Hospital, teaching and contract laboratories that run a few ELISA plates a day often wash them by hand with a multichannel pipette. That is slow, and the result varies from strip to strip. They need a benchtop microplate washer that washes one 96-well plate, eight wells at a time, and keeps a second plate warm meanwhile. It is sold from a catalogue, so users set it up and clean it without a technician. A head for rows of twelve must fit the same machine later.

The washer stands indoors, often under a shelf, among salt buffer and disinfectant. A spilled plate must not reach the electrics. Bottles for buffer, water and waste stand outside and connect by tube of 3 mm bore and 5 mm outside diameter. A computer connects by RS-232.

The maker is an instrument firm with machining, sheet metal, wiring and assembly. It buys castings, extrusions, mouldings, printed parts, springs, rubber goods, circuit boards, plating and painting from regional suppliers.

| Need | Target or limit |
|---|---|
| Volume | 1,000 a year |
| Plates | ANSI/SLAS 1 to 4; flat, U or V bottoms; 0.1 kg filled |
| Bench space, without plugs and hoses | 500 x 500 mm |
| Height with everything open | 500 mm |
| Mass | 15 kg |
| One wash of a plate, 300 µL a well | 60 s |
| Speed between needles and plate | 100 mm/s along it, 20 mm/s up and down |
| Liquid left in a well | 5 µL at most |
| Shaking | 2 mm stroke, up to 10 Hz |
| Warm place | 37 °C |
| Mains | 110 to 220 V, 100 W running |
| Safety | IEC 61010-1 |
| Cost to make | €700 |

**Design reasoning**

**Where the plate travels**

Twelve strips at 9 mm pitch need 99 mm of travel. The needles also need a place to prime and drip, so I put a trough beside the plate. With a little overtravel at both ends that makes 139 mm.

Either the head or the plate can make this move. If the head makes it, both tubes flex in two directions and the lift rides along. I move the plate sideways and let the head only rise and fall. The tray is 186 mm long, so it sweeps 186 + 139 = 325 mm, which fits between the cheeks of a 440 mm housing. Front to back, the same sweep before a 212 mm console would take 537 mm, against 500 allowed.

The warm bay goes into the top of the console, behind the deck. Beside the deck, its 142 mm would bring the width to about 585 mm.

The cover must open under a shelf. Hinged at the console's rear edge it would reach 410 mm forward and stand about 550 mm high when open. I hinge it on two arms at the console's front part, 80 mm behind the front wall. Opened to 104 degrees, its lower edge then stands 447 mm above the bench.

**Two drives without encoders**

A 2 mm lead screw would have to turn at 3,000 rpm to give 100 mm/s, too fast for a small stepper. A 20-tooth pulley with a 2 mm pitch belt gives 40 mm a turn: 150 rpm, and exactly 45 full steps from strip to strip.

Shaking is the hardest load. A 2 mm stroke at 10 Hz gives (2π x 10)² x 1 mm = 3.9 m/s². With about 0.7 kg moving that is 2.8 N, and I allow 5 N with friction. The motor's 0.25 N m on a 6.4 mm radius gives 39 N, which I rate at 35 N.

One 12 mm profile rail guides the carrier plate. The plate's middle lies 111 mm in front of the rail, so a hand on the tray would twist the block. Two acetal glides under the front end stand 0.05 mm above a polyester strip and take that load.

For the lift I want the opposite of a belt: it must stay up without power. A Tr8 x 2 screw locks itself and moves 0.01 mm a step. At 20 mm/s it turns at 600 rpm. With 0.1 N m and 25% efficiency it gives 0.1 x 2π x 0.25 / 0.002 = 79 N. I rate it at 40 N and need at most 20 N. Its 28 mm travel brings the suction tips from 10 mm above the plate to 1 mm above the trough's floor.

**Needles on the well's bottom**

To leave almost nothing behind, the suction tips should touch the bottom. Holding them there by lift position alone would need every plate and tray to be exact. Instead the head hangs on two pins in upright slots and can rise 2.5 mm, so its own weight, and not the lift, presses the tips down. A 10 degree bevel keeps each tip open.

Each well gets a suction needle of 1.3 mm and a dispense needle of 0.8 mm, 2.2 mm apart. In a U or V bottom the suction needle stands in the middle. The dispense needle then clears the wall of a 6.6 mm well by 3.3 - 2.2 - 0.4 = 0.7 mm. Its outer edge lies 2.6 mm from the middle, so in a V bottom its tip must end well above the suction tip: a 60 degree cone needs more than (2.6 - 0.65) / tan 30° = 3.4 mm. At 2.5 mm it would touch any cone narrower than about 76 degrees. I make it 5 mm, which clears cones down to about 43 degrees. The slots let the head move 0.25 mm to either side.

The liquid pump gives 0.6 L/min, or 10 mL/s; eight needles at 0.5 mL/s take 4 mL/s. Waste is drawn into the outside bottle by vacuum, so it never passes through a pump. The air filter is screwed on outside, where the user can change it.

**Moulds where the customer looks**

€700 at 1,000 a year decides the construction. I pay for moulds for the five ABS pieces that give the machine its face: console, deck, lid and two arms. The console has 3 mm walls and 0.75 degrees of draft. Its notches are open to the lower rim, so it lifts straight off the chassis. A moulded cover would need another large tool, so the cover is 3 mm dark acrylic, laser cut and bent hot.

The chassis is laser cut and folded, which needs no tools of its own. A 2.28 mm steel pan carries a 3.04 mm bulkhead that holds rail, belt drive, lift and main board. Near the liquid I use stainless sheet. The carrier plate is 430, which is magnetic, so four magnets hold the tray and the user lifts it off by hand. The tray is milled from acetal; the small guides and clamps of the two axes are also milled or turned. Motors, rail, belt, pumps, valves and the 24 V supply are bought.

The bay is an aluminium tub with a 30 W foil heater on its dry underside and a 60 °C cut-out in series. Of the electrical parts, only a potted fan and its lead are inside. A loose cradle lifts out with the plate, so the tub can be wiped.

**Buffer on the left, mains on the right**

A lip 6.5 mm above the deck turns a spill toward the front. The carrier plate passes 1.8 mm above it. Inside, a folded partition keeps tubes to its left and mains wiring to its right, and its hood covers the supply and the mains inlet. Slots in the pan let a leak run out. The incoming earth has a nut of its own on the pan. Only the two tubes to the head flex, because both motors are fixed.

The cover must stay where the hand leaves it. It weighs about 0.58 kg at 0.19 m, or 1.1 N m. Disc springs press each hub with about 450 N; I estimate 2.8 N m of friction in all, and 1.5 N m if oil gets in. When the cover opens, a reed switch puts both motor drivers to sleep by wire and tells the controller.

**Putting it together**

Studs and nuts go into the pan first, then feet and deck. The bulkhead is built up as a unit and dropped onto its studs, followed by valves, pumps and supply, all fixed from above. Rear panel, earths and partition come next. The console arrives with keypad, display and bay fitted, and six side screws hold it. Tray, head and cover go on last. For service, one thumbscrew frees the head.

**Against the brief**

- Bench space: met, 443 mm over the side screws and 451 mm over the air filter, of 500 mm each way.
- Height open: met, 447 mm of 500 mm.
- Mass: met, 13 kg of 15 kg.
- Plates: met for size, with a pocket of 128.4 x 86.1 mm for a plate of 127.76 x 85.48 mm, at most 128.26 x 85.98 mm with the standard's tolerance, and for flat and U bottoms. V bottoms are met by calculation for cones down to about 43 degrees, with the dispense tip 5 mm above the suction tip where a 60 degree cone needs 3.4 mm; the sharpest plate to be washed is to be tested.
- Speeds and shaking: met by calculation, with 5 N needed of 35 N and 20 N of 40 N.
- One wash in 60 s: to be tested. Of 5 s a strip, lifting takes 2.1 s, filling 0.6 s and indexing about 0.2 s. That leaves about 2 s for suction.
- 5 µL left: to be tested.
- 37 °C: to be tested.
- Mains: the supply takes 88 to 264 V. I estimate 97 W running, to be tested; while the vacuum pump starts, the draw passes 100 W for a moment, so the controller must switch the 30 W heater off during the start.
- Head for twelve: pocket and clips take the turned plate, but that head is still to be designed and tested.
- Spills: to be tested.
- Salt buffer and disinfectant: to be tested before release, above all alcohol on the bent acrylic cover and salt on the 430 carrier plate.
- Connections: met, with three rear unions for 3 x 5 mm tube and a DE-9 socket for RS-232.
- Set-up and cleaning by the user: tray, cradle and head come off by hand; to be tested with users.
- IEC 61010-1: to be tested. With the cover open, I don't leave it to the controller alone to keep the needles, pushed with 79 N or more, off a hand. The cover's reed switch puts both motor drivers to sleep by wire, as the pause key does, unless a set-up key is held; a hand can then shift the carrier, so both axes home before the next wash. Whether the switch opens before a hand fits under the cover is to be tested: the front edge, 278 mm from the pivots, rises about six times as far as the magnet at 47 mm. If it opens too late, switch and magnet must sit nearer that edge.
- Volume: laser cutting, milling and five moulds suit 1,000 a year.
- Cost: not costed; parts, moulds and assembly must be priced before release. Folded chassis, bent cover and open-loop steppers serve it.

Some weak spots stay open. A lost step goes unseen until the next homing, so the carrier must also check its home switch after each wash. Over a plate, the lift must stop within 23 mm, or the head runs out of float and presses on the wells; the controller must hold that limit. The 0.05 mm play in the 20 mm lift bushes can let the head sag 0.3 mm at 117 mm reach. The lip is the only seal where the carrier passes the wall; if a spill gets past it, a gutter behind it must drain through the pan. There is no emergency button; the pause key, the open cover and the mains switch stop the drives. The risk assessment for IEC 61010-1 must settle whether that is enough.

design.py (build123d, millimetres) builds the pieces and their assembly, and ends with product, the parts list, where each made piece names the folder of its shop programs. Its other words: bodies: what moves as one, the first standing still; joins: how the copies of a body hold; joints: a tree, each at 0 in the pose drawn; holds_by: the pair that keeps a setting, or hand, or load; stops: copies that meet at the end of a range; couples: gears, screws, belts and cables; cables: drawn only; order: each copy with the way it comes from, and how far; show: about six seconds of the product at work; bends: pressed aside as the other moves; yearly: how many are made in a year; spec: the ratings, loads, sizes and flows of such a product; drives: what moves each axis; tools: tool points with their payload; unit: two parts of one bought reducer or screw. Part 1 of 4:

FILE: design.py
"""Benchtop microplate washer with incubator: a belt-driven plate carrier under an 8-way wash head on a screw lift."""
from functools import cache
from math import cos, pi, radians, sin, sqrt, tan

from build123d import *


UP, DOWN, RIGHT, LEFT, FRONT, REAR = (0, 0, 1), (0, 0, -1), (1, 0, 0), (-1, 0, 0), (0, -1, 0), (0, 1, 0)
ABOVE, BELOW = (Align.CENTER, Align.CENTER, Align.MIN), (Align.CENTER, Align.CENTER, Align.MAX)
SIDES, LEAD_IN = (-1, 1), 0.3


def aim(at, way, x=None):
    """A place whose z points that way: out of the work for a hole, toward the head for a screw."""
    return Location(Plane(origin=at, x_dir=x or (REAR if way[0] else RIGHT), z_dir=way))


def spots(points, way):
    return [aim(p, way) for p in points]


def raised(places, height):
    return [p * Pos(0, 0, height) for p in places]


def reverse(places, depth):
    """The same holes, seen from the far face of a wall so thick."""
    return [p * Pos(0, 0, -depth) * Rot(180, 0, 0) for p in places]


def corners(dx, dy, x=0, y=0):
    return [(x + i * dx / 2, y + j * dy / 2) for j in SIDES for i in SIDES]


def across(y):
    """The upright plane at y, drawn in x and z; it faces the front."""
    return Plane.XZ.offset(-y)


def tilted(at, angle):
    return Plane(origin=at, x_dir=RIGHT, z_dir=(0, -sin(radians(angle)), cos(radians(angle))))


# ---------------------------------------------------------------- housing
WIDTH, WALL, DRAFT, EDGE_R = 440, 3, 0.75, 2
INNER_R, SHUT_OFF = WALL / 2, 3  # inside corners of the walls, and the lean of edges along which the mould's halves shut
FRONT_Y, WALL_Y, BACK_Y = -200, -1, 211
RIM_Z, DECK_Z, WALL_TOP = 11, 18, 152
FRONT_SLOPE, REAR_SLOPE, CROWN_FROM, CROWN_R = 4, 12, 88, 170
LEAN = tan(radians(DRAFT))
KEY_PLANE = tilted((0, 0, WALL_TOP), FRONT_SLOPE)
CROWN_Y = CROWN_FROM + CROWN_R * sin(radians(FRONT_SLOPE))
CROWN_Z = WALL_TOP + CROWN_FROM * tan(radians(FRONT_SLOPE)) - CROWN_R * cos(radians(FRONT_SLOPE))


def slope(y, inset=0):
    """Height of the plane of the keypad, which the arms and the cover carry on."""
    return WALL_TOP + y * tan(radians(FRONT_SLOPE)) - inset / cos(radians(FRONT_SLOPE))


def roof(y, inset=0):
    """Height of the console's top: it climbs, rolls over the crown and falls to the rear."""
    r = CROWN_R - inset
    if y <= CROWN_Y - r * sin(radians(FRONT_SLOPE)):
        return slope(y, inset)
    if y <= CROWN_Y + r * sin(radians(REAR_SLOPE)):
        return CROWN_Z + sqrt(r ** 2 - (y - CROWN_Y) ** 2)
    return CROWN_Z + r / cos(radians(REAR_SLOPE)) - (y - CROWN_Y) * tan(radians(REAR_SLOPE))


NOTCH_W, NOTCH_D = 154, 11
CHEEK_AT, CHEEK_R, CHEEK_T, CHEEK_H, CHEEK_GAP = (-11, -52), 150, 4.4, 90, 0.35
LIP_Y, LIP_Z, LIP_T = -1.5, 24.5, 3.6
DECK_R = 1  # inside corners of the deck, kept small so that the cheeks' roots don't sink
STRIP_X, STRIP_Y, STRIP_L, STRIP_W, STRIP_T = -50, -130, 252, 11, 0.5
SLOT_X0, SLOT_X1, SLOT_TOP = -199, 70, 40
FITTING_X1, FITTING_TOP = -162, 96
LIFT_X, LIFT_SLOT_W, LIFT_SLOT_TOP = -50, 10, 109
REAR_GAP_W, REAR_GAP_TOP = 396, 85  # opening for the rear panel

# front cover and its arms
COVER_T, COVER_R, COVER_Y, COVER_OPEN, BOND = 3, 80, -199, 104, 0.1
LEDGE_X, ARM_X0, ARM_X1, ARM_H, ARM_WALL, ARM_GAP = 199, 200.2, 218.4, 22, 2.5, 0.5
PIVOT_Y = 79
LEDGE_R = 1  # inside corners of the ledge, clear of the arm's rim
PIVOT_Z = slope(PIVOT_Y, ARM_H / 2)
COVER_LEAN = radians(COVER_OPEN - FRONT_SLOPE)
LEDGE_END = PIVOT_Y - EDGE_R + (ARM_H / 2 + EDGE_R - (roof(94) - EDGE_R - PIVOT_Z) * cos(COVER_LEAN)) / sin(COVER_LEAN)
PIVOT_D, BUSH_D, BUSH_FLANGE, HUB_WEB, HUB_BORE = 8, 10, 0.8, 6, 16.8
PIVOT_PAD, PIVOT_THREAD, PIVOT_RELIEF, PIVOT_END, PIVOT_FLATS, PIVOT_RUN = 14, 11, 1.85, 18.5, 5, 9.5
PIVOT_SEAT, PIVOT_INSERT_L = (8, 13.5), 12.7  # the standard hole of an M6 heat-set insert
WASHER_T, SPRING_COUNT, SPRING_T, SPRING_H, SPRING_SQUEEZE = 1.52, 3, 0.7, 1, 0.15  # DIN 2093 A 12.5
PIVOT_SHOULDER, WASHER_AT = BUSH_FLANGE + HUB_WEB - 0.3, BUSH_FLANGE + HUB_WEB
PIVOT_NUT_AT = WASHER_AT + WASHER_T + SPRING_COUNT * (SPRING_H - SPRING_SQUEEZE)
PIVOTS = [aim((s * (ARM_X0 - BUSH_FLANGE), PIVOT_Y, PIVOT_Z), (s, 0, 0), DOWN) for s in SIDES]
REED_X, REED_Y, MAGNET_OFFSET = 208, 25, 7  # the magnet's pole faces one blade of the cover's reed switch, not its middle
MAGNET_D, MAGNET_H = 6, 3

# keypad, in the plane of the top
PAD_X0, PAD_X1, PAD_Y0, PAD_Y1, PAD_BOW, PAD_R = -174, 1, 15, 87, 8, 6
PAD_SINK, PAD_T, EMBOSS = 0.3, 0.254, 0.4  # 10 mil film, unglued round the keys; each stands 0.2 over its 1.6 N switch, and takes about 4 N
KEY_D, KEY_PITCH, LAMP_OFFSET = 12, 26, 11
STRIP_KEYS = [(-152.5 + i * KEY_PITCH, y) for y in (64, 48.5) for i in range(6)]
MODE_KEY, OVAL, CLEAN_KEY, WASH_KEY = (-147.5, 26.5), (-103, 24), (-63, 24), (-35, 26.5)
ARROW_KEYS = [(OVAL[0] + x, OVAL[1] + y) for x, y in ((-14.5, 0), (14.5, 0), (0, 7.5), (0, -7.5))]
KEYS = STRIP_KEYS + [MODE_KEY, *ARROW_KEYS, CLEAN_KEY, WASH_KEY]
LAMPS = [(x + LAMP_OFFSET, y) for x, y in STRIP_KEYS] + [(-135.5, 29.5), (-135.5, 23.5), (-15, 28)]
KEY_HOLE, LAMP_HOLE, BOARD_T, KEY_DEPTH = 9, 3, 1.6, 7.4
KEY_BOARD = (-171, -3, 8, 83)
KEY_BOSSES = [(x, y) for y in (13, 77) for x in (-165, -124, -76, -9)]
BOSS_D = 6  # for thread-forming screws

# display pod
POD_X, POD_Y, POD_W, POD_L, POD_TILT, POD_R = -85, 92, 156, 81, 20, 4
POD_PLANE = tilted((POD_X, POD_Y, roof(POD_Y)), POD_TILT)
WINDOW_AT, WINDOW_W, WINDOW_H, PANE_T = 40, 102, 38, 1.5
LCD_W, LCD_H, LCD_DEPTH = 130, 65, 12.5  # 192 x 64 module
LCD_HOLES = corners(121, 53, 0, WINDOW_AT)

# incubator bay and lid
BAY_X, BAY_W, BAY_Y0, BAY_Y1, BAY_FLOOR = 100, 142, 83, 198, 129
LID_T, LID_GAP, LID_OPEN, HINGE_R, KNUCKLE_W, HINGE_PIN = 2.5, 0.7, 104, 3.2, 8.2, 3
HINGE_SETBACK = HINGE_R * tan(radians(LID_OPEN / 2)) + 0.3
HINGE_Y = BAY_Y1 - HINGE_SETBACK * cos(radians(REAR_SLOPE)) - HINGE_R * sin(radians(REAR_SLOPE))
HINGE_Z = roof(HINGE_Y, HINGE_R)
REST_COUNT, REST_PITCH, REST_T, REST_FROM, REST_TO = 7, 22, 2.4, 9, 11.5  # ribs that the open lid leans on
LATCH_Y, LATCH_W, LATCH_D, LATCH_Z, LATCH_RIM = 89.5, 9, 7, 142, 2.5
PEG_Z, PEG_W, PEG_T, PEG_HEAD, NECK_W, NECK_TOP = 148, 5.8, 3.6, 2, 3, 154.2  # the latch's arrow-headed striker
JAW_ROOT, JAW_T, JAW_HOOK, JAW_TOP = 3.4, 0.8, 2, 153.5

# ---------------------------------------------------------------- plate, tray and head
PLATE_L, PLATE_W, PLATE_H, WELL_PITCH, WELL_D, WELL_DEPTH = 127.76, 85.48, 14.35, 9, 6.6, 10.8  # ANSI/SLAS 1 to 4
PLATE_TOP, BAY_PLATE_Y, BAY_PLATE_TOP = 52, 144, 129
TRAY_X0, TRAY_X1, TRAY_Y, TRAY_D, TRAY_TOP, LUG_X = -77, 96, -87, 133, 44, 109
POCKET_X, POCKET_L, POCKET_W, TURNED_W, POCKET_R = -41, 128.4, 86.1, 90, 1.7  # the corners clear the sharpest ANSI/SLAS plate
NUB_X, NUB_L, NUB_H = 13, 8, 0.8
POCKET_Z = PLATE_TOP - PLATE_H
TROUGH_X, TROUGH_W, TROUGH_L, TROUGH_TOP, TROUGH_FLOOR = -60, 24, 114, 47, 33
CLIP_W, CLIP_T, CLIP_REACH, CLIP_HEEL, CLIP_H, CLIP_TURN, CLIP_NOSE, CLIP_BITE = 5, 0.3, 11.3, 6.3, 11, 3.4, 1.7, 0.6
PIN_DS, PIN_PLAY, PIN_SLOT = (4, 3), 0.1, 0.7  # unequal pins key the tray, and the thin one's slot lets it swell
CLIPS = [(POCKET_X + PLATE_L + CLIP_REACH, TRAY_Y), *[(POCKET_X + PLATE_W + CLIP_REACH, TRAY_Y + s * 51) for s in SIDES]]
FENCE_X, FENCE_Y, FENCE_L, FENCE_W, FENCE_PITCH = 15, -13.5, 71, 13, 16.5
HEAD_X, HEAD_Z, HEAD_L, HEAD_W, HEAD_H = -62, 76, 84, 16, 27  # the 8-way head; the 12-way one for the same arm is left out
GALLERY_D, PLUG_D, PLUG_THREAD, PLUG_L = 3.7, 6, 3.5, 9.3  # the end needles leave room for no longer thread; 1 bar pushes on a plug with 1.1 N
FILL_GALLERY, SUCK_GALLERY = (-2, 9), (2, 16)
FILL_X, SUCK_X = -0.7, 1.5  # a dispense needle clears the well's wall while its suction needle stands in the middle of a U or V bottom
FILL_D, SUCK_D, FILL_OUT, SUCK_OUT, NEEDLE_WALL = 0.8, 1.3, 9, 14, 0.15  # the dispense tips end 5 higher, clear of a V bottom's cone
FILL_SEAT, SUCK_SEAT, FILL_PORT, SUCK_PORT = 5, 10, 0.65, 1.1  # depths of the needles' flat seats, and the narrower ports above them
TIP_BEVEL = 10  # keeps a suction needle open while it stands on the well's bottom
TIP_RISE = SUCK_D / 2 * tan(radians(TIP_BEVEL))
NEEDLE_YS = [(i - 3.5) * WELL_PITCH for i in range(8)]
FILL_SPIGOT_Y, SUCK_SPIGOT_Y, SPIGOT_D, SPIGOT_IN, SPIGOT_OUT = 9, 27, 4, 3, 10
HANG_Z, HANG_PIN_Y, HANG_GAP, FLOAT = 9.5, 18, 0.1, 2.5
PLUG_TAP, PLUG_DRILL, PLUG_DRILL_DEPTH = 4.9, 5, 6.4
GLUE_GAP, PORT_D, HANG_SEAT, HANG_DEPTH, INSERT_D = 0.05, 2, 2.95, 6, 4
HEAD = Pos(HEAD_X, TRAY_Y, HEAD_Z)

# ---------------------------------------------------------------- chassis
FOOT_H, PAN_T, PAN_X, PAN_Y0, PAN_Y1, PAN_TOP_Z = 8, 2.28, 216.6, -193, 205.2, 30
FLOOR_Z = FOOT_H + PAN_T
THIN_T, MID_T, THICK_T = 1.21, 1.9, 3.04
BULK_Y, BULK_X, BULK_FOOT_Y, BULK_LOW, BULK_HIGH = 56, 208, 6, 112, 140
BULK_BACK, BULK_FOOT = BULK_Y + THICK_T, FLOOR_Z + THICK_T
PARTITION_X, PARTITION_TOP, PANEL_TOP = 4, 110, 92
HOOD_POST_L, HOOD_X1, HOOD_Y0, HOOD_Y1, HOOD_LIP, HOOD_LIP_XS = 70, 210, 93, 204.6, 6, (38, 24)
HOOD_Z = FLOOR_Z + HOOD_POST_L
PANEL_Y = PAN_Y1 + THIN_T
CLEAR_3, CLEAR_4, CLINCH_3, CLINCH_4, BUSHING_D = 3.4, 4.5, 4.2, 5.4, 14
COARSE_3 = 3.6  # ISO 273 coarse, where screws meet a moulding
DOWEL_D, DOWEL_L, DOWEL_OUT, DOWEL_PRESS, DOWEL_SLIP, DOWEL_DEPTH = 3, 8, 2.6, 2.98, 3.03, 6.5
STUD_L, SHORT_STUD_L, EARTH_STUD_L, M4_NUT_H = 12, 6, 16, 3.2


def under_pan(points):
    return spots([(x, y, FOOT_H) for x, y in points], DOWN)


def pan_studs(points):
    """Pressed in from below, so that each unit drops onto them and is fixed from above."""
    return spots([(x, y, FOOT_H) for x, y in points], UP)


def on_bulkhead(points):
    return spots([(x, BULK_Y, z) for x, z in points], FRONT)


def on_panel(points):
    return spots([(x, PANEL_Y, z) for x, z in points], REAR)


FEET = under_pan([(s * 201, y) for y in (-170, -14, 190) for s in SIDES])
DECK_BOSSES = [(x, y) for y in (-172, -30) for x in (-170, 0, 170)]
DECK_PEGS, DECK_PEG_D = [(x, -100) for x in (0, 140)], 4  # the deck shrinks toward the middle peg; the other lies in a slot
BULK_STUDS = pan_studs([(x, y) for y in (22, 44) for x in (-190, 150)])
SIDE_Z, SIDE_SEAT, SIDE_SPOT = 22, 219.5, 8.5
SIDE_SCREWS = [aim((s * SIDE_SEAT, y, SIDE_Z), (s, 0, 0)) for s in SIDES for y in (25, 105, 175)]
SIDE_NUTS = reverse(SIDE_SCREWS, SIDE_SEAT - PAN_X + PAN_T)
PANEL_SCREWS = on_panel([(x, SIDE_Z) for x in (-180, -60, 60, 180)])
PARTITION_STUDS, HOOD_STUD = pan_studs([(PARTITION_X + 12, y) for y in (86, 180)]), aim((203, 149, FOOT_H), UP)
HOOD_SCREW = HOOD_STUD * Pos(0, 0, PAN_T + HOOD_POST_L + THIN_T)
DRAINS = [(x, y) for x in (-168, -140) for y in (100, 182)] + [(-42, 91), (-54, 160), (203, 120)]
EARTH = aim((180, 88, FOOT_H), UP)
PANEL_EARTH = aim((195, PANEL_Y, 54), FRONT, UP)
LUG_T, LUG_REACH, LUG_H, TAB_H, TOOTHED_T = 0.8, 7.4, 7, 18, 0.5

# carrier axis
CARRIER_RANGE = (-137, 2)
RAIL_X, RAIL_Y, RAIL_L, RAIL_W, RAIL_H, RAIL_PITCH = -50, 24, 220, 12, 8, 25  # MGN12
BLOCK_X, BLOCK_L, BLOCK_W, BLOCK_H, BLOCK_HOLES = 17, 45.4, 27, 13, corners(20, 20)  # MGN12H
RAIL_HOLES = spots([(RAIL_X + i * RAIL_PITCH, RAIL_Y, BULK_FOOT) for i in range(-4, 5)], UP)
RAIL_DOWELS = spots([(RAIL_X + s * 3.5 * RAIL_PITCH, RAIL_Y - (RAIL_W + DOWEL_D) / 2, BULK_FOOT) for s in SIDES], UP)  # the rail is pushed against them
CARRIER_Z = BULK_FOOT + BLOCK_H
TRAY_Z = CARRIER_Z + MID_T
BELT_Y, BELT_W, BELT_T, PULLEY_D, PULLEY_TEETH, BELT_PITCH, FLANGE_D = 44, 6, 1.2, 12.2, 20, 2, 16  # GT2
PULLEY_X, IDLER_X, PULLEY_Z = 95, -172, TRAY_Z + BELT_T + PULLEY_D / 2
MOTOR_W, MOTOR_PILOT, MOTOR_HOLES, CARRIER_MOTOR_L, LIFT_MOTOR_L = 42.3, 22, corners(31, 31), 40, 28  # NEMA 17
CARRIER_MOTOR = aim((PULLEY_X, BULK_BACK, PULLEY_Z), FRONT)
PULLEY = aim((PULLEY_X, BELT_Y, PULLEY_Z), REAR)
IDLER = aim((IDLER_X, BELT_Y, PULLEY_Z), REAR)
IDLER_W, BEARING_W, AXLE_L, AXLE_THREAD = 9, 4, 26, 9
MOTOR_SCREWS = on_bulkhead([(PULLEY_X + x, PULLEY_Z + z) for x, z in MOTOR_HOLES])
CLAMP_X, CLAMP_H, CLAMP_PITCH, CLAMP_BITE = 47, 5, 13, 0.55
CARRIER_SCREWS = spots([(BLOCK_X + x, RAIL_Y + y, TRAY_Z) for x, y in BLOCK_HOLES], UP)
CLAMP_SCREWS = spots([(CLAMP_X, BELT_Y + s * CLAMP_PITCH / 2, TRAY_Z) for s in SIDES], UP)
FENCE_SCREWS = spots([(FENCE_X + (i - 1.5) * FENCE_PITCH, FENCE_Y, TRAY_Z) for i in range(4)], UP)
TRAY_PINS = spots([(x, TRAY_Y, TRAY_Z) for x in (-30, 60)], UP)
KEY_PIN_SEAT = PIN_DS[0] - 0.02
TRAY_MAGNETS = spots([(x, y, TRAY_Z) for x, y in corners(92, 50, 15, TRAY_Y)], DOWN)
CARRIER_DOWELS = spots([(BLOCK_X + s * 14, RAIL_Y - (BLOCK_W + DOWEL_D) / 2, TRAY_Z) for s in SIDES], UP)  # they lie on the block's datum side
GLIDES = spots([(x, STRIP_Y, CARRIER_Z) for x in (-33, 63)], DOWN)
SENSOR_EARS, SENSOR_EAR_T, FLAG_Y = 19, 3.5, 40
CARRIER_SENSOR = aim((69, FLAG_Y, BULK_FOOT), UP, REAR)

# head lift
LIFT_RANGE, LEAD, SCREW_D = (-28, 0), 2, 8  # Tr8 x 2
LIFT_Y, ROD_D, ROD_X, LIFT_BUSH_D = 30, 6, 20, 8
LIFT_W, LIFT_Y0, SLIDER_Y1, SLIDER_Z, SLIDER_H, FIN_X = 56, 9.5, 42, 80, 20, 18
LIFT_PLATE_T, LIFT_FOOT_Z, LIFT_TOP_Z, SINK = 6, 44, 102, 3.2
NUT_SINK, NUT_FLANGE, NUT_PCD, NUT_BORE, NUT_SEAT = 6.5, 3.5, 16, 10.3, 22.6
ROD_FIT, BUSH_SEAT, PILOT_SEAT, SINK_D = 0.03, LIFT_BUSH_D, MOTOR_PILOT + 0.1, 6.5  # the bushes' seats are H7
BUSH_PRESS, BUSH_PLAY = 0.03, 0.05  # a bush's bore closes by its press, and keeps this play on the rod
NUT_THREAD, ARM_THREAD, PLATE_THREAD, RUN_ON = 6.5, 6.5, 8.5, 2
SLIDER, LIFT_FOOT, LIFT_TOP = (Pos(LIFT_X, LIFT_Y, z) for z in (SLIDER_Z, LIFT_FOOT_Z, LIFT_TOP_Z))
LIFT_MOTOR = aim((LIFT_X, LIFT_Y, LIFT_TOP_Z + LIFT_PLATE_T), DOWN, LEFT)
LIFT_PLATE_HOLES = spots([(s * 10, BULK_Y - LIFT_Y, LIFT_PLATE_T / 2) for s in SIDES], REAR)
LIFT_SCREWS = raised([plate * p for plate in (LIFT_FOOT, LIFT_TOP) for p in LIFT_PLATE_HOLES], THICK_T)
LIFT_PLATE_DOWEL = aim((0, BULK_Y - LIFT_Y, LIFT_PLATE_T / 2), REAR)
LIFT_DOWELS = [plate * LIFT_PLATE_DOWEL for plate in (LIFT_FOOT, LIFT_TOP)]
NUT_HOLES = [Rot(0, 0, 45 + 90 * i) * Pos(NUT_PCD / 2, 0, SLIDER_H - NUT_SINK) for i in range(4)]
ARM_HOLES = spots([(x, LIFT_Y0 - LIFT_Y, z) for x, z in corners(10, 10, 16, 9.5)], FRONT)
ARM_DOWELS = spots([(x, LIFT_Y0 - LIFT_Y, 9.5) for x in (5.5, 16)], FRONT)
ARM_SKIM = 0.2  # milled off the head arm's foot after folding, square to the face that the head hangs on
ARM_FOOT_T = THICK_T - ARM_SKIM
HEAD_ARM_X, HEAD_ARM_Z, HEAD_ARM_H, SPLASH_T = HEAD_X + HEAD_W / 2 + HANG_GAP, 79, 20, 0.5
LIFT_SENSOR = aim((LIFT_X + FIN_X, BULK_Y, 98.5), FRONT)
SENSOR_SCREWS = [s * Pos(i * SENSOR_EARS / 2, 0, 0) for s in (CARRIER_SENSOR, LIFT_SENSOR) for i in SIDES]

# liquid circuit
POST_L, FITTING_X, FITTING_ZS, PORT_Z, BARB_L, UNION_L, HOSE_NUT_D = 45, -173, (62, 82), 48, 10, 9, 10
FITTING_Y = BULK_Y - POST_L - THIN_T
POSTS = on_bulkhead(corners(46, 50, -180, 73))
FITTINGS = spots([(FITTING_X, FITTING_Y, z) for z in FITTING_ZS], FRONT)
WASTE_X, SELECTOR_X, INLET_PITCH, VALVE_Y = -185, -150, 20, 143
REAR_FITTINGS = on_panel([(x, PORT_Z) for x in (WASTE_X, SELECTOR_X - INLET_PITCH / 2, SELECTOR_X + INLET_PITCH / 2)])
AIR_FITTINGS, ADAPTER_H, G18 = on_panel([(WASTE_X, 72), (SELECTOR_X, 72)]), 9, (9.73, 0.907)  # filter and exhaust, both outside; G1/8
SHELF_TOP, VALVE_L, VALVE_HOLES = 40, 24, [(-6, -8), (6, 8)]
ASPIRATE_VALVE, SELECTOR_VALVE = Pos(WASTE_X, VALVE_Y, SHELF_TOP) * Rot(0, 0, 180), Pos(SELECTOR_X, VALVE_Y, SHELF_TOP)
PUMP_X, PUMP_Y, PUMP_PORTS = -42, 91, 16
DISPENSE_VALVE = Pos(-128, PUMP_Y - PUMP_PORTS / 2, SHELF_TOP) * Rot(0, 0, -90)
VALVE_SCREWS = [v * aim((x, y, -MID_T), DOWN) for v in (ASPIRATE_VALVE, SELECTOR_VALVE, DISPENSE_VALVE) for x, y in VALVE_HOLES]
BRACKET_STUDS = pan_studs([(x, 177) for x in (-186, -122)])
MOUNT_H, MOUNT_STUD, EAR_T, LIQUID_FEET, VACUUM_FEET = 10, 8, 2.5, corners(50, 50), corners(60, 66)
LIQUID_PUMP, VACUUM_PUMP = Pos(PUMP_X, PUMP_Y, FLOOR_Z + MOUNT_H), Pos(-54, 160, FLOOR_Z + MOUNT_H)
MOUNTS = [pump * Pos(x, y, -MOUNT_H) for pump, feet in ((LIQUID_PUMP, LIQUID_FEET), (VACUUM_PUMP, VACUUM_FEET)) for x, y in feet]
MOUNT_STUDS = raised(MOUNTS, -PAN_T)
AIR_PORTS = [aim((10, s * 13, 68), LEFT) for s in SIDES]

# electrics
SUPPLY_SIZE, SUPPLY_HOLES, SUPPLY_LIFT, SUPPLY_EAR = (159, 97, 38), corners(145, 84), 3, 1.2
SUPPLY = Pos(112, 149, FLOOR_Z + SUPPLY_LIFT)
SUPPLY_STUDS = [SUPPLY * Pos(x, y, -SUPPLY_LIFT - PAN_T) for x, y in SUPPLY_HOLES]
PAN_STUDS = BULK_STUDS + BRACKET_STUDS + SUPPLY_STUDS + PARTITION_STUDS + [HOOD_STUD]
FAN_T, CASE_FAN_W, CASE_FAN_PITCH, CASE_FAN = 10, 50, 40, aim((-100, PANEL_Y, 58), REAR)
CASE_FAN_SCREWS = [CASE_FAN * Pos(x, y) for x, y in corners(CASE_FAN_PITCH, CASE_FAN_PITCH)]
MAINS, SERIAL, LEVELS = on_panel([(155, 66), (80, 66), (35, 66)])
MAINS_EARS, SERIAL_EARS, JACK_D, JACK_PITCH, JACK_H = 60, 25, 2.84, 0.635, 4.8  # IEC 60320 C14 module; DE-9 with 4-40 UNC posts
MAINS_SCREWS = [MAINS * Pos(s * MAINS_EARS / 2, 0, 0) for s in SIDES]
SERIAL_SCREWS = [SERIAL * Pos(s * SERIAL_EARS / 2, 0, 0) for s in SIDES]
BOARD_L, BOARD_W, STANDOFF_H = 176, 78, 6
BOARD_HOLES = [(x, y) for y in (-20, 34) for x in (-83, 0, 83)]
MAIN_BOARD = aim((104, BULK_BACK + STANDOFF_H, 100), REAR, LEFT)
STANDOFFS = [MAIN_BOARD * Pos(x, y, -STANDOFF_H) for x, y in BOARD_HOLES]
BULK_BUSHINGS = on_bulkhead([*[(FITTING_X, z) for z in FITTING_ZS], (132, 36), (38, 50)])
PARTITION_BUSHING = aim((PARTITION_X, 80, 90), LEFT)

# incubator
LINER_T, LINER_L, LINER_W, LINER_H, LINER_TOP, LINER_EAR = 1.52, 139, 91, 37, 127.6, 17
LINER_LIPS = BAY_Y0 - WALL - 1 - BAY_PLATE_Y, BAY_Y1 + WALL + 2 - BAY_PLATE_Y  # they reach under the bay's walls
LINER = Pos(BAY_X, BAY_PLATE_Y, LINER_TOP - LINER_H)
LINER_EARS, LINER_STUD = corners(162, 68), aim((81, 0, LINER_H), DOWN, FRONT)
HEAT_T, HEAT_L, HEAT_W, HEAT_TAB, HEAT_LEG_X, GRIP_W, GRIP_TOP = 0.91, 129.6, 87.8, 7, 58, 70, 141  # between the tabs, whose bends clear an ANSI/SLAS plate
HEAT = Pos(BAY_X, BAY_PLATE_Y, BAY_PLATE_TOP - PLATE_H)
HEAT_H = HEAT.position.Z - LINER.position.Z
FAN_X, FAN_W, FAN_PITCH, SPACER_H, SEAL_T, FOAM_T = -32, 40, 32, 9, 1, 5
FAN_HOLES = [(FAN_X + s * FAN_PITCH / 2, s * FAN_PITCH / 2) for s in SIDES]
GROMMET_D, FAN_LEAD, GROMMET = 5, 2.4, aim((0, -LINER_W / 2 - LINER_T, 19), FRONT)  # under it the liner holds 200 mL
HEATER_AT, CUT_OUT_AT, THERMISTOR_AT = (27, 0), (-14, -32), (-36, -34)
PAD_H, PAD_Z, GASKET_T, SEAL_W = 30, 16, 2, 3.5


# ================================================================ features that several pieces share
def holes(places, d, depth, point=False):
    """Holes into the piece being built; point: they end in a drill's 118 degree cone."""
    with Locations(*places):
        Cylinder(d / 2, depth, align=BELOW, mode=Mode.SUBTRACT)
    if point:
        with Locations(*raised(places, -depth)):
            Cone(0, d / 2, 0.3 * d, align=BELOW, mode=Mode.SUBTRACT)


def blind_threads(places, depth):
    """M3, with the tap drill running on beyond the thread."""
    holes(places, 3, depth)
    holes(places, 2.5, depth + RUN_ON, point=True)


def lead_ins(places, d):
    """Chamfers at the mouths of holes that something is pressed or slid into."""
    with Locations(*places):
        Cone(d / 2 - 0.2, d / 2 + LEAD_IN, LEAD_IN + 0.2, align=BELOW, mode=Mode.SUBTRACT)


def block(x0, x1, y0, y1, z0, z1, mode=Mode.ADD):
    with Locations(((x0 + x1) / 2, (y0 + y1) / 2, (z0 + z1) / 2)):
        Box(x1 - x0, y1 - y0, z1 - z0, mode=mode)


def oblong(x0, x1, y0, y1, r=0, mode=Mode.ADD):
    with Locations(((x0 + x1) / 2, (y0 + y1) / 2)):
        RectangleRounded(x1 - x0, y1 - y0, r, mode=mode) if r else Rectangle(x1 - x0, y1 - y0, mode=mode)


def rounded(length, width, r):
    with BuildSketch() as plan:
        RectangleRounded(length, width, r)
    return plan.sketch


def bent(plane, points, t, r=None):
    """The section of a bent sheet from its middle line; the inside radius is one thickness unless given."""
    with BuildSketch(plane) as section:
        with BuildLine():
            FilletPolyline(*points, radius=(r or t) + t / 2)
        trace(line_width=t)
    return section.sketch


def turned(profile):
    """A piece turned about z from its outline in (radius, z)."""
    with BuildPart() as piece:
        with BuildSketch(Plane.XZ):
            Polygon(*profile, align=None)
        revolve(axis=Axis.Z)
    return piece.part


def hexagon(flats, z0, z1, mode=Mode.ADD):
    with BuildSketch(Plane.XY.offset(z0)) as section:
        RegularPolygon(flats / 2, 6, major_radius=False)
    extrude(section.sketch, amount=z1 - z0, mode=mode)


PIVOT_KEY, AXLE_KEY, PLUG_KEY, CHIP_ROOM = (3, 2.5), (3, 2.2), (2.5, 2), 0.6  # hexagon sockets: flats and depth


def key_socket(z, flats, depth):
    hexagon(flats, z - depth, z, Mode.SUBTRACT)
    holes([Pos(0, 0, z)], flats, depth + CHIP_ROOM, point=True)


def boss(places, d, height):
    """Drafted bosses whose tips lie at the places."""
    with Locations(*places):
        Cone(d / 2 + height * LEAN, d / 2, height, align=BELOW)


def barb(place, clamped=True):
    """A hose barb for tube of 3 mm bore; clamped: with the nut that grips the tube on it."""
    r = HOSE_NUT_D / 2
    root = [(3, 0), (3, 1), (r, 1), (r, BARB_L - 1), (r - 1, BARB_L), (2.6, BARB_L), (2.6, 3), (1.6, 3)] if clamped else [(1.6, 0)]
    with Locations(place):
        add(turned([(1, 0), *root, (1.6, 5), (2, 5), (1.4, BARB_L), (1, BARB_L)]))


def dowel_seats(places):
    holes(places, DOWEL_PRESS, DOWEL_DEPTH, point=True)


# ================================================================ housing
def under_roof(inset, y0=WALL_Y - 5, y1=BACK_Y + 5, z0=0):
    """The side view of all that lies under the console's top."""
    r = CROWN_R - inset
    ya, yb = CROWN_Y - r * sin(radians(FRONT_SLOPE)), CROWN_Y + r * sin(radians(REAR_SLOPE))
    with BuildSketch(Plane.YZ) as section:
        with BuildLine():
            Polyline((ya, roof(ya, inset)), (y0, roof(y0, inset)), (y0, z0), (y1, z0), (y1, roof(y1, inset)), (yb, roof(yb, inset)))
            ThreePointArc((yb, roof(yb, inset)), (CROWN_Y, CROWN_Z + r), (ya, roof(ya, inset)))
        make_face()
    return section.sketch


def ledge(inset):
    """What the right cover arm takes out of the console."""
    top = roof(LEDGE_END)
    with BuildPart() as step:
        with BuildSketch(Plane.XY.offset(top + 5)):
            oblong(LEDGE_X - inset - 5 * LEAN, WIDTH, -30, LEDGE_END + inset + 5 * LEAN)
        extrude(amount=-50, taper=DRAFT)
        split(bisect_by=KEY_PLANE.offset(-ARM_H - ARM_GAP - inset))
        fillet(step.edges(), LEDGE_R + inset)
    return step.part


def pod(inset):
    with BuildPart() as wedge:
        with BuildSketch(POD_PLANE.offset(-inset)):
            oblong(-POD_W / 2 + inset, POD_W / 2 - inset, -12, POD_L - inset)
        extrude(amount=-55)
        sides = wedge.faces().sort_by(Axis.X)
        draft([sides[0], sides[-1]], Plane.XY.offset(roof(POD_Y) + 20), 2)
        fillet(wedge.edges(), INNER_R if inset else POD_R)
    return wedge.part


def bay(grow):
    """The incubator's well, with room for fingers on both sides of the latch; grown by the wall, its outside."""
    top, out = roof(BAY_Y1) + 20, grow + 20 * LEAN
    with BuildPart() as well:
        with BuildSketch(Plane.XY.offset(top)):
            oblong(BAY_X - BAY_W / 2 - out, BAY_X + BAY_W / 2 + out, BAY_Y0 - out, BAY_Y1 + out)
        extrude(amount=BAY_FLOOR - top, taper=DRAFT)
        fillet(well.edges().filter_by_position(Axis.Z, BAY_FLOOR + 1, top - 1), INNER_R + grow)
    return well.part


def latch_bracket(depth):
    """It stands out of the bay's front wall"""
    with BuildPart() as bracket:
        with BuildSketch(Plane.XY.offset(LATCH_Z)):
            oblong(BAY_X - LATCH_W / 2 - LATCH_RIM, BAY_X + LATCH_W / 2 + LATCH_RIM, BAY_Y0 - 1.5, LATCH_Y + LATCH_D / 2 + LATCH_RIM, 1)
        extrude(amount=-depth, taper=-DRAFT)
    return bracket.part


@cache
def console_skin(inset):
    """The console's outer body, or with inset the room inside it."""
    with BuildPart() as skin:
        with BuildSketch(Plane.XY.offset(RIM_Z)):
            oblong(-WIDTH / 2 + inset, WIDTH / 2 - inset, WALL_Y + inset, BACK_Y - inset)
        extrude(amount=WALL_TOP, taper=DRAFT)
        extrude(under_roof(inset), amount=WIDTH, both=True, mode=Mode.INTERSECT)
        add([ledge(inset), mirror(ledge(inset), Plane.YZ, mode=Mode.PRIVATE)], mode=Mode.SUBTRACT)
        fillet([e for e in skin.edges() if e.center().Z > RIM_Z + 1 and is_ridge(skin.part, e)], INNER_R if inset else EDGE_R)
        add(pod(inset))
        if not inset:  # blends the pod's foot into the top
            fillet([e for e in skin.edges(Select.LAST) if abs(e.center().Z - roof(e.center().Y)) < 0.01], INNER_R)
        add(bay(inset), mode=Mode.SUBTRACT)
        if inset:  # rounds the root of the bay's walls
            fillet([e for e in skin.edges(Select.LAST) if e.bounding_box().min.Z > BAY_FLOOR + 1], INNER_R)
    return skin.part


def is_ridge(part, edge):
    """True for an outside edge, where two faces meet at an angle."""
    at = edge.position_at(0.5)
    a, b = (f.normal_at(at) for f in part.faces() if edge in f.edges())
    return a.dot(b) < 0.9 and not part.is_inside(at + (a - b) * 0.3)


def gap_foot(x, top, way, angle=DRAFT):
    """Where the side of a notch, which leans out that way from its top, passes the rim."""
    return x + way * (top - RIM_Z + 1) * tan(radians(angle)), RIM_Z - 1


def front_gap(reach=WALL):
    """The notch in the front wall for fitting panel, carrier and lift; it is open to the rim, so that the console lifts straight off."""
    half = LIFT_SLOT_W / 2
    spread = (LIFT_SLOT_TOP - SLOT_TOP) * LEAN
    with BuildPart() as gap:
        with BuildSketch(across(WALL_Y + 2 * WALL)) as front:
            Polygon(gap_foot(SLOT_X0, FITTING_TOP, -1), gap_foot(SLOT_X1, SLOT_TOP, 1), (SLOT_X1, SLOT_TOP),
                    (LIFT_X + half + spread, SLOT_TOP), (LIFT_X + half, LIFT_SLOT_TOP), (LIFT_X - half, LIFT_SLOT_TOP),
                    (LIFT_X - half - spread, SLOT_TOP), (FITTING_X1 + spread, SLOT_TOP), (FITTING_X1, FITTING_TOP),
                    (SLOT_X0, FITTING_TOP), align=None)
            fillet(front.vertices().filter_by_position(Axis.Y, RIM_Z, WALL_TOP), 1.5)
        extrude(amount=2 * WALL + reach)
    return gap.part


def rear_gap(reach=WALL):
    """The notch for the rear panel"""
    with BuildPart() as gap:
        with BuildSketch(across(BACK_Y - 2 * WALL)) as rear:
            Polygon(*[gap_foot(s * REAR_GAP_W / 2, REAR_GAP_TOP, s, SHUT_OFF) for s in SIDES],
                    (REAR_GAP_W / 2, REAR_GAP_TOP), (-REAR_GAP_W / 2, REAR_GAP_TOP), align=None)
            fillet(rear.vertices().group_by(Axis.Y)[-1], 5)
        extrude(amount=-2 * WALL - reach)
    return gap.part


def pad_outline(grow=0):
    with BuildSketch() as pad:
        x0, x1, y0, y1 = PAD_X0 - grow, PAD_X1 + grow, PAD_Y0 - grow, PAD_Y1 + grow
        with BuildLine():
            Polyline((x0, y0), (x0, y1), (x1, y1), (x1, y0))
            ThreePointArc((x1, y0), ((x0 + x1) / 2, y0 - PAD_BOW), (x0, y0))
        make_face()
        fillet(pad.vertices(), PAD_R + grow)
    return pad.sketch


KEY_SCREWS = [KEY_PLANE.location * aim((x, y, -KEY_DEPTH), DOWN) for x, y in KEY_BOSSES]
LCD_SCREWS = [POD_PLANE.location * aim((x, y, -LCD_DEPTH), DOWN) for x, y in LCD_HOLES]
LINER_SCREWS = [LINER * aim((x, y, LINER_H), DOWN) for x, y in LINER_EARS]
BOARD_SEATS = [(KEY_PLANE, KEY_SCREWS, KEY_DEPTH, 1.7, 5.5), (POD_PLANE, LCD_SCREWS, LCD_DEPTH, 2.3, 8.6)]  # each ends with its pilot's size and depth


def board_bosses(plane, places, depth):
    """Upright bosses, cut off at the slant of the board and long enough for its slanted screws."""
    wander = (WALL - depth) * plane.z_dir.Y
    with BuildPart() as posts:
        for at in (place.position for place in places):
            with BuildSketch(Plane.XY.offset(at.Z - WALL)):
                with Locations((at.X, at.Y - wander / 2)):
                    SlotCenterToCenter(wander, BOSS_D, rotation=90)
            extrude(amount=depth + 2 * WALL, taper=-DRAFT)
        split(bisect_by=plane.offset(-depth))
        split(bisect_by=plane.offset(-WALL / 2), keep=Keep.BOTTOM)
    return posts.part


def pivot_cores():
    """The seat of a pivot's insert, and above it a pocket that cores out the pad; the arm's hub hides both."""
    with BuildPart() as cores:
        Cylinder(PIVOT_SEAT[0] / 2, PIVOT_SEAT[1], align=BELOW)
        with BuildSketch():
            with Locations((-7.6, 0)):
                RectangleRounded(1.8, 7, 0.6)
        extrude(amount=-PIVOT_SEAT[1], taper=DRAFT)
    return cores.part


def hinge_notches():
    """The lid's pins run in notches that are open to the underside; ribs below the knuckles carry the lid."""
    r, depth = HINGE_PIN / 2 + 0.1, HINGE_Z - BAY_FLOOR + 1
    mouth = r + depth * tan(radians(SHUT_OFF))
    with BuildPart() as notches:
        for s in SIDES:
            with BuildSketch(Plane.YZ.offset(BAY_X + s * (BAY_W / 2 - 1))):
                with Locations((HINGE_Y, HINGE_Z)):
                    Circle(r)
                    Polygon((-mouth, -depth), (mouth, -depth), (r, 0), (-r, 0), align=None)
            extrude(amount=14.5, dir=(s, 0, 0))
    return notches.part


def lid_rests():
    """Ribs behind the bay; they meet the open lid far enough from its pins to spare them."""
    lean = radians(LID_OPEN + REAR_SLOPE - 90)
    low, tip = ((HINGE_Y + HINGE_R * cos(lean) + s * sin(lean), HINGE_Z - HINGE_R * sin(lean) + s * cos(lean)) for s in (REST_FROM, REST_TO))
    y0, y1 = BAY_Y1 + 0.1, BAY_Y1 + 9
    with BuildPart() as ribs:
        with BuildSketch(Plane.XY.offset(roof(y1) - 1)):
            with Locations((BAY_X, (y0 + y1) / 2)):
                with GridLocations(REST_PITCH, 0, REST_COUNT, 1):
                    Rectangle(REST_T, 12)
        extrude(amount=REST_TO, taper=DRAFT)
        with BuildSketch(Plane.YZ):
            Polygon((y0, roof(y0, 0.5)), (y1, roof(y1, 0.5)), (tip[0] + 1.5, tip[1]), tip, low, align=None)
        extrude(amount=WIDTH, mode=Mode.INTERSECT)
    return ribs.part


def make_console():
    with BuildPart() as console:
        add(console_skin(0))
        add([console_skin(WALL), front_gap(), rear_gap()], mode=Mode.SUBTRACT)
        # keypad recess, with holes for the keys and lamps
        with BuildSketch(KEY_PLANE.offset(-PAD_SINK)):
            add(pad_outline(0.3))
        extrude(amount=1, dir=UP, mode=Mode.SUBTRACT)
        for points, d in ((KEYS, KEY_HOLE), (LAMPS, LAMP_HOLE)):
            holes(spots([KEY_PLANE.from_local_coords((x, y, -WALL / 2)) + (0, 0, WALL) for x, y in points], UP), d, 2 * WALL)
        # bevelled display window
        bevel = POD_TILT + 3
        with BuildSketch(POD_PLANE):
            with Locations((0, WINDOW_AT)):
                Rectangle(WINDOW_W + 2, WINDOW_H + 2)
        extrude(amount=-WALL, taper=bevel, mode=Mode.SUBTRACT)
        # bosses for key board, display and incubator
        for plane, places, depth, d, pilot in BOARD_SEATS:
            add(board_bosses(plane, places, depth))
            holes(places, d, pilot, point=True)
        for place in LINER_SCREWS:
            height = roof(place.position.Y, WALL / 2) - LINER_TOP
            boss([place], 8, height)
            holes([place], 4, 6)
            with Locations(place):
                Cone(1.7 - height * LEAN, 1.7, height - 1.5, align=BELOW, mode=Mode.SUBTRACT)
        # pads for the cover pivots' inserts
        for s, place in zip(SIDES, PIVOTS):
            with BuildSketch(Plane.XY.offset(slope(PIVOT_Y, WALL / 2))):
                with Locations((s * (LEDGE_X - 8.5), PIVOT_Y)):
                    Rectangle(14, 15.5)
            pad = extrude(amount=-ARM_H / 2 - 6, taper=DRAFT, mode=Mode.PRIVATE)
            add(pad.fillet(7, pad.edges().group_by(Axis.Z)[0].filter_by(Axis.X)))
            with Locations(place):
                Cylinder(PIVOT_PAD / 2, 1, align=BELOW)
            add(place * pivot_cores(), mode=Mode.SUBTRACT)
        holes(raised(SIDE_SCREWS, 1), SIDE_SPOT, 1)
        holes(SIDE_SCREWS, CLEAR_4, 2 * WALL)
        add(lid_rests())
        add(hinge_notches(), mode=Mode.SUBTRACT)
        with BuildSketch(Plane.XY.offset(BAY_FLOOR)):
            with Locations(*[(BAY_X + s * (BAY_W / 2 - LID_GAP - KNUCKLE_W / 2), HINGE_Y + 2) for s in SIDES]):
                Rectangle(2, 8)
        extrude(amount=HINGE_Z - HINGE_R - 0.1 - BAY_FLOOR, taper=DRAFT)
        add(latch_bracket(WALL))
        block(BAY_X - LATCH_W / 2, BAY_X + LATCH_W / 2, LATCH_Y - LATCH_D / 2, LATCH_Y + LATCH_D / 2, LATCH_Z - WALL, LATCH_Z, Mode.SUBTRACT)
    return console.part


def deck_skin(inset):
    """The deck's slab with its finger notch, or with inset the room under it."""
    with BuildPart() as slab:
        with BuildSketch(Plane.XY.offset(RIM_Z)) as plan:
            oblong(-WIDTH / 2 + inset, WIDTH / 2 - inset, FRONT_Y + inset, LIP_Y - inset)
            fillet(plan.vertices() if inset else plan.vertices().group_by(Axis.Y)[0], 2 if inset else 4)
            radius = (NOTCH_W ** 2 / 4 + NOTCH_D ** 2) / (2 * NOTCH_D)
            with Locations((0, FRONT_Y + NOTCH_D - radius)):
                Circle(radius + inset, mode=Mode.SUBTRACT)
        extrude(amount=DECK_Z - inset - RIM_Z, taper=DRAFT)
        if not inset:
            fillet(slab.edges().group_by(Axis.Z)[-1].filter_by_position(Axis.Y, FRONT_Y, FRONT_Y + NOTCH_D + 1), EDGE_R)
        else:
            fillet(slab.edges().group_by(Axis.Z)[-1], DECK_R)
    return slab.part


def make_deck():
    with BuildPart() as basin:  # the room between the cheeks and the lip
        with BuildSketch(Plane.XY.offset(DECK_Z)):
            foot = (DECK_Z - RIM_Z) * LEAN
            oblong(CHEEK_T - WIDTH / 2 - foot, WIDTH / 2 - CHEEK_T + foot, FRONT_Y, LIP_Y - LIP_T + foot)
        extrude(amount=CHEEK_H, taper=-DRAFT)
        fillet(basin.edges(), DECK_R)
    with BuildPart() as walls:
        with BuildSketch(Plane.XY.offset(RIM_Z)):
            oblong(-WIDTH / 2, WIDTH / 2, FRONT_Y, LIP_Y)
        extrude(amount=CHEEK_H, taper=DRAFT)
        add(basin.part, mode=Mode.SUBTRACT)
        with BuildSketch(Plane.YZ):
            with Locations(CHEEK_AT):
                Circle(CHEEK_R)
        extrude(amount=WIDTH, both=True, mode=Mode.INTERSECT)
        x, top = WIDTH / 2 - CHEEK_T, CHEEK_AT[1] + CHEEK_R + 1
        with BuildSketch(across(0)):  # the lip keeps spills on the deck, and climbs to each cheek as a gusset
            Polygon((-LEDGE_X, LIP_Z), (LEDGE_X, LIP_Z), (x, top), (-x, top), align=None)
        extrude(amount=10, mode=Mode.SUBTRACT)
    with BuildPart() as deck:
        add([deck_skin(0), walls.part])
        add(deck_skin(WALL), mode=Mode.SUBTRACT)
        # ribs and insert bosses that stand on the base pan, and two pegs that locate the deck in it
        with BuildSketch(Plane.XY.offset(DECK_Z - WALL)):
            with Locations(*[(0, y) for y in (-150, -100, -50)]):
                Rectangle(WIDTH - 20, 1.6)
            with Locations(*[(x, -95) for x in (-140, -50, 50, 140)]):
                Rectangle(1.6, 170)
        extrude(amount=FLOOR_Z - DECK_Z + WALL, taper=DRAFT)
        tips = spots([(x, y, FLOOR_Z) for x, y in DECK_BOSSES], DOWN)
        boss(tips, 8, DECK_Z - WALL - FLOOR_Z)
        holes(tips, 4, 6)
        boss(spots([(x, y, FOOT_H) for x, y in DECK_PEGS], DOWN), DECK_PEG_D, DECK_Z - WALL - FOOT_H)
    return deck.part


def make_glide_strip():
    with BuildPart() as strip:
        with BuildSketch():
            RectangleRounded(STRIP_L, STRIP_W, 1)
        extrude(amount=STRIP_T)
    return strip.part


def make_front_cover():
    y = COVER_Y + COVER_T / 2
    line = [(-0.3, slope(-0.3, COVER_T / 2)), (y, slope(y, COVER_T / 2)), (y, DECK_Z + ARM_GAP)]
    with BuildPart() as cover:
        extrude(bent(Plane.YZ, line, COVER_T, COVER_R - COVER_T), amount=ARM_X1, both=True)
    return cover.part


def arm_outline(inset):
    """The cover arm from the side, before deck and cheek are taken out: a bar from the pivot, then the cover's curve. With inset, its hollow."""
    under, y0, y1, step = COVER_T + BOND + inset, COVER_Y + COVER_T + BOND + inset, -2.5 - inset, inset
    foot = DECK_Z - 4 - inset
    with BuildSketch() as outline:
        Polygon((PIVOT_Y, slope(PIVOT_Y, inset)), (step, slope(step, inset)), (step, slope(step, under)), (y0, slope(y0, under)),
                (y0, foot), (y1, foot), (y1, slope(y1, ARM_H - inset)), (PIVOT_Y, slope(PIVOT_Y, ARM_H - inset)), align=None)
        fillet(outline.vertices().group_by(Axis.X)[0].sort_by(Axis.Y)[-1], COVER_R - under)
        with Locations((PIVOT_Y, PIVOT_Z)):
            if inset:
                Circle(ARM_H / 2, mode=Mode.SUBTRACT)
            else:
                Rectangle(4, ARM_H + 2, rotation=FRONT_SLOPE, align=(Align.MIN, Align.CENTER), mode=Mode.SUBTRACT)
                with Locations(Rot(0, 0, FRONT_SLOPE) * Pos(-ARM_H / 2, 0)):
                    SlotOverall(2 * ARM_H, ARM_H)
        if inset:
            behind_cover = outline.vertices().filter_by_position(Axis.X, 0, BACK_Y)
            fillet([v for v in behind_cover if v.X > PIVOT_Y / 2 or v.Y > slope(v.X, under - 1)], 1.7)
    return outline.sketch


def arm_relief():
    """What deck and cheek take out of the arm. The hollow is open along this edge, where the tray runs into it."""
    with BuildPart() as relief:
        for x, grow in ((ARM_X0, 0), (ARM_X1, (ARM_X1 - ARM_X0) * tan(radians(SHUT_OFF)))):
            with BuildSketch(Plane.YZ.offset(x)):
                with Locations(CHEEK_AT):
                    Circle(CHEEK_R + CHEEK_GAP + grow)
                oblong(FRONT_Y, LIP_Y, 0, DECK_Z + grow)
                oblong(FRONT_Y, LIP_Y, 0, WALL_TOP, mode=Mode.INTERSECT)
        loft()
    return relief.part


def arm_hollow():
    with BuildPart() as hollow:
        with BuildSketch(Plane.YZ.offset(ARM_X0)):
            add(arm_outline(ARM_WALL))
        extrude(amount=ARM_X1 - ARM_X0 - ARM_WALL, dir=RIGHT, taper=DRAFT)
        fillet(hollow.faces().sort_by(Axis.X)[-1].edges(), ARM_WALL / 2)
        with BuildSketch(Plane.YZ.offset(ARM_X0)):  # cores out the hub and leaves spokes round the bush
            with Locations((PIVOT_Y, PIVOT_Z)):
                with PolarLocations((BUSH_D + ARM_H) / 4, 9):
                    Circle(1.2)
        extrude(amount=HUB_WEB - ARM_WALL, dir=RIGHT, taper=DRAFT)
    return hollow.part


@cache
def make_cover_arm_right():
    with BuildPart() as arm:
        with BuildSketch(Plane.YZ.offset(ARM_X0)):
            add(arm_outline(0))
        extrude(amount=ARM_X1 - ARM_X0, dir=RIGHT, taper=DRAFT)
        add(arm_relief(), mode=Mode.SUBTRACT)
        fillet(arm.faces().sort_by(Axis.X)[-1].edges(), 1.2)
        add(arm_hollow(), mode=Mode.SUBTRACT)  # open toward the console
        with Locations(aim((ARM_X0 + HUB_WEB, PIVOT_Y, PIVOT_Z), RIGHT)):
            Cone(HUB_BORE / 2 - 0.2, HUB_BORE / 2 + 0.1, ARM_H, align=ABOVE, mode=Mode.SUBTRACT)
            Cylinder(BUSH_D / 2, HUB_WEB, align=BELOW, mode=Mode.SUBTRACT)
    return arm.part


def make_cover_arm_left():
    with BuildPart() as arm:
        add(mirror(make_cover_arm_right(), Plane.YZ, mode=Mode.PRIVATE))
    return arm.part


def pivot_bush_profile():
    r, seat, end = PIVOT_D / 2 + 0.05, BUSH_D / 2 + 0.025, BUSH_FLANGE + HUB_WEB - 0.2
    return [(r, 0), (PIVOT_PAD / 2, 0), (PIVOT_PAD / 2, BUSH_FLANGE), (seat, BUSH_FLANGE), (seat, end - 0.3), (seat - 0.3, end), (r, end)]


def make_pivot_bush():
    return turned(pivot_bush_profile())

def pivot_screw_profile():
    r = PIVOT_D / 2
    return [(0, -PIVOT_THREAD), (2.35, -PIVOT_THREAD), (3, 0.65 - PIVOT_THREAD), (3, -PIVOT_RELIEF), (2.3, -PIVOT_RELIEF), (2.3, 0), (r - 0.3, 0), (r, 0.3),
            (r, PIVOT_SHOULDER - 0.3), (r - 0.3, PIVOT_SHOULDER), (3, PIVOT_SHOULDER), (3, PIVOT_END - 0.65), (2.35, PIVOT_END), (0, PIVOT_END)]


def make_pivot_screw():
    """Its shoulder is locked on the insert; outside, two flats key the washer, and a lock nut sets the friction."""
    with BuildPart() as screw:
        add(turned(pivot_screw_profile()))
        for s in SIDES:
            block(-4, 4, *sorted((s * PIVOT_FLATS / 2, s * 4)), PIVOT_SHOULDER, PIVOT_END, Mode.SUBTRACT)
        key_socket(PIVOT_END, *PIVOT_KEY)
    return screw.part


def make_pivot_washer():
    """It can't turn on the screw, so that the arm slips on its face, and the springs and the nut stand still."""
    with BuildSketch() as key:
        Circle(3.1)
        Rectangle(PIVOT_D, PIVOT_FLATS + 0.2, mode=Mode.INTERSECT)
    with BuildPart() as washer:
        with BuildSketch():
            Circle(HUB_BORE / 2 - 0.6)
            add(key.sketch, mode=Mode.SUBTRACT)
        extrude(amount=WASHER_T)
    return washer.part


KNUCKLES = [aim((s * (BAY_W / 2 - LID_GAP), 0, 0), (s, 0, 0)) for s in SIDES]
KNUCKLE_BORE = (HINGE_PIN - 0.05, KNUCKLE_W + 1)


def striker_neck():
    """What the neck takes out of both sides of the striker, in x and z about the lid's hinge."""
    head, neck, out = PEG_Z + PEG_HEAD, NECK_W / 2, PEG_W / 2 + 1.4
    with BuildSketch() as cuts:
        with Locations((0, -HINGE_Z)):
            Polygon((out, head - 1), (out, NECK_TOP), (neck, NECK_TOP), (neck, head + 1), align=None)
        mirror(about=Plane.YZ)
    return cuts.sketch


def make_incubator_lid():
    """Built shut, about its hinge."""
    half, shift = BAY_W / 2 - LID_GAP, Pos(0, -HINGE_Y, -HINGE_Z)
    with BuildPart() as lid:
        extrude(shift * under_roof(0, BAY_Y0 + LID_GAP, HINGE_Y + HINGE_R * sin(radians(REAR_SLOPE))), amount=half, both=True)
        extrude(shift * under_roof(LID_T), amount=half, both=True, mode=Mode.SUBTRACT)
        with BuildSketch(Plane.YZ):  # rolled rear edge
            Circle(HINGE_R)
            Polygon((-HINGE_R, -HINGE_R), (-0.4, -HINGE_R), (-0.6, HINGE_R), (-HINGE_R, HINGE_R), align=None, mode=Mode.SUBTRACT)
        extrude(amount=half, both=True)
        for s in SIDES:
            with BuildSketch(Plane.YZ.offset(s * half)):
                Circle(HINGE_R)
                Polygon((-HINGE_R, 0), (0, 0), (0, HINGE_R - 1), (-HINGE_R - 0.1, HINGE_R - 1), align=None)
            extrude(amount=KNUCKLE_W, dir=(-s, 0, 0))
        holes(KNUCKLES, *KNUCKLE_BORE)
        with BuildSketch(Plane.XY.offset(roof(LATCH_Y, 1) - HINGE_Z)):  # striker: a peg with a pointed head behind a neck
            with Locations((0, LATCH_Y - HINGE_Y)):
                Rectangle(PEG_W + 0.2, PEG_T)
        extrude(amount=PEG_Z - roof(LATCH_Y, 1), taper=DRAFT)
        with BuildSketch(across(LATCH_Y + PEG_T - HINGE_Y)):
            with Locations((0, PEG_Z - HINGE_Z)):
                Polygon((JAW_HOOK - 0.3, 0), (PEG_W / 2 + 0.3, 0), (PEG_W / 2 + 0.3, PEG_HEAD), align=None)
            mirror(about=Plane.YZ)
            add(striker_neck())
        extrude(amount=2 * PEG_T, mode=Mode.SUBTRACT)
    return lid.part


def key_shapes():
    """The outline of each embossed key."""
    with BuildSketch() as keys:
        with Locations(OVAL):
            Ellipse(23.5, 12.5)
            for s in SIDES:
                Rectangle(60, 1.2, rotation=s * 28, mode=Mode.SUBTRACT)
        with Locations(*STRIP_KEYS):
            Circle(KEY_D / 2)
        with Locations(MODE_KEY):
            RectangleRounded(17, 14, 2.5)
        with Locations(CLEAN_KEY):
            Ellipse(9.5, 6.5)
        with Locations(WASH_KEY):
            Ellipse(10, 7.5)
    return keys.faces()


def embossing(lift):
    """The raised keys and lamp domes of the overlay, standing on z = lift."""
    with BuildPart() as keys:
        for face in key_shapes():
            size = face.bounding_box().size
            top = face.scale(1 - 2 * EMBOSS / min(size.X, size.Y))
            top = top.translate(face.center() - top.center())
            loft([face.translate((0, 0, lift)), top.translate((0, 0, lift + EMBOSS))], ruled=True)
        with Locations(*[(x, y, lift) for x, y in LAMPS]):
            Cone(1.5, 1, EMBOSS / 2, align=ABOVE)
    return keys.part


def make_keypad():
    with BuildPart() as overlay:
        extrude(pad_outline(), amount=PAD_T)
        add(embossing(PAD_T))
        add(embossing(0), mode=Mode.SUBTRACT)
    return overlay.part


def make_display_window():
    with BuildPart() as pane:
        with BuildSketch():
            RectangleRounded(WINDOW_W + 9, WINDOW_H + 9, 2)
        extrude(amount=PANE_T)
    return pane.part


# ================================================================ chassis
def make_base_pan():
    z, x, y = FOOT_H + PAN_T / 2, PAN_X - PAN_T / 2, PAN_Y1 - PAN_T / 2
    with BuildPart() as pan:
        with BuildSketch(Plane.XY.offset(FOOT_H)) as plan:
            oblong(2 * PAN_T - PAN_X, PAN_X - 2 * PAN_T, PAN_Y0, PAN_Y1 - 2 * PAN_T)
            fillet(plan.vertices().group_by(Axis.Y)[0], 5)
            with Locations((46, 78)):
                with GridLocations(8, 0, 5, 1):
                    SlotOverall(26, 3, rotation=90, mode=Mode.SUBTRACT)
            with Locations(*DRAINS):  # a leak runs out onto the bench before it is 2 mm deep
                SlotOverall(26, 4, rotation=90, mode=Mode.SUBTRACT)
            with Locations(DECK_PEGS[0]):
                Circle(DECK_PEG_D / 2 + 0.15, mode=Mode.SUBTRACT)
            with Locations(DECK_PEGS[1]):
                SlotCenterToCenter(2, DECK_PEG_D + 0.3, mode=Mode.SUBTRACT)
        extrude(amount=PAN_T)
        for s in SIDES:
            extrude(bent(across(BULK_FOOT_Y), [(s * (x - 10), z), (s * x, z), (s * x, PAN_TOP_Z)], PAN_T), amount=190, dir=REAR)
        extrude(bent(Plane.YZ, [(y - 10, z), (y, z), (y, PAN_TOP_Z)], PAN_T), amount=BULK_X, both=True)
        holes(FEET + SIDE_NUTS + reverse(PANEL_SCREWS, THIN_T + PAN_T), CLINCH_4, PAN_T)
        holes(raised(RAIL_HOLES + RAIL_DOWELS + SENSOR_SCREWS[:2], -THICK_T), CLEAR_4, PAN_T)  # room for the tips of these screws and pins
        holes(under_pan(DECK_BOSSES), COARSE_3, PAN_T)
        holes(raised([EARTH, *PAN_STUDS, *MOUNT_STUDS], PAN_T), 4, PAN_T)
    return pan.part


BULK_TAPS = RAIL_HOLES + SENSOR_SCREWS + POSTS + STANDOFFS


def make_bulkhead():
    y, z = BULK_Y + THICK_T / 2, FLOOR_Z + THICK_T / 2
    with BuildPart() as bulkhead:
        extrude(bent(Plane.YZ, [(BULK_FOOT_Y, z), (y, z), (y, BULK_HIGH)], THICK_T), amount=BULK_X, both=True)
        with BuildSketch(across(BULK_BACK)):
            oblong(-WIDTH, 14, BULK_LOW, 2 * BULK_HIGH, 5)
            oblong(194, WIDTH, BULK_LOW, 2 * BULK_HIGH, 5)
            with Locations((PULLEY_X, PULLEY_Z)):
                Circle(MOTOR_PILOT / 2 + 0.15)
            with Locations((IDLER_X, PULLEY_Z)):
                SlotCenterToCenter(6, 4.3)
        extrude(amount=THICK_T, mode=Mode.SUBTRACT)
        holes(BULK_TAPS, 3, THICK_T)
        holes(MOTOR_SCREWS + LIFT_SCREWS, CLEAR_3, THICK_T)
        holes(BULK_BUSHINGS, BUSHING_D, THICK_T)
        holes(raised(BULK_STUDS, PAN_T + THICK_T), CLEAR_4, THICK_T)
        holes(RAIL_DOWELS, DOWEL_PRESS, THICK_T)
        holes(raised(LIFT_DOWELS, THICK_T), DOWEL_SLIP, THICK_T)
    return bulkhead.part
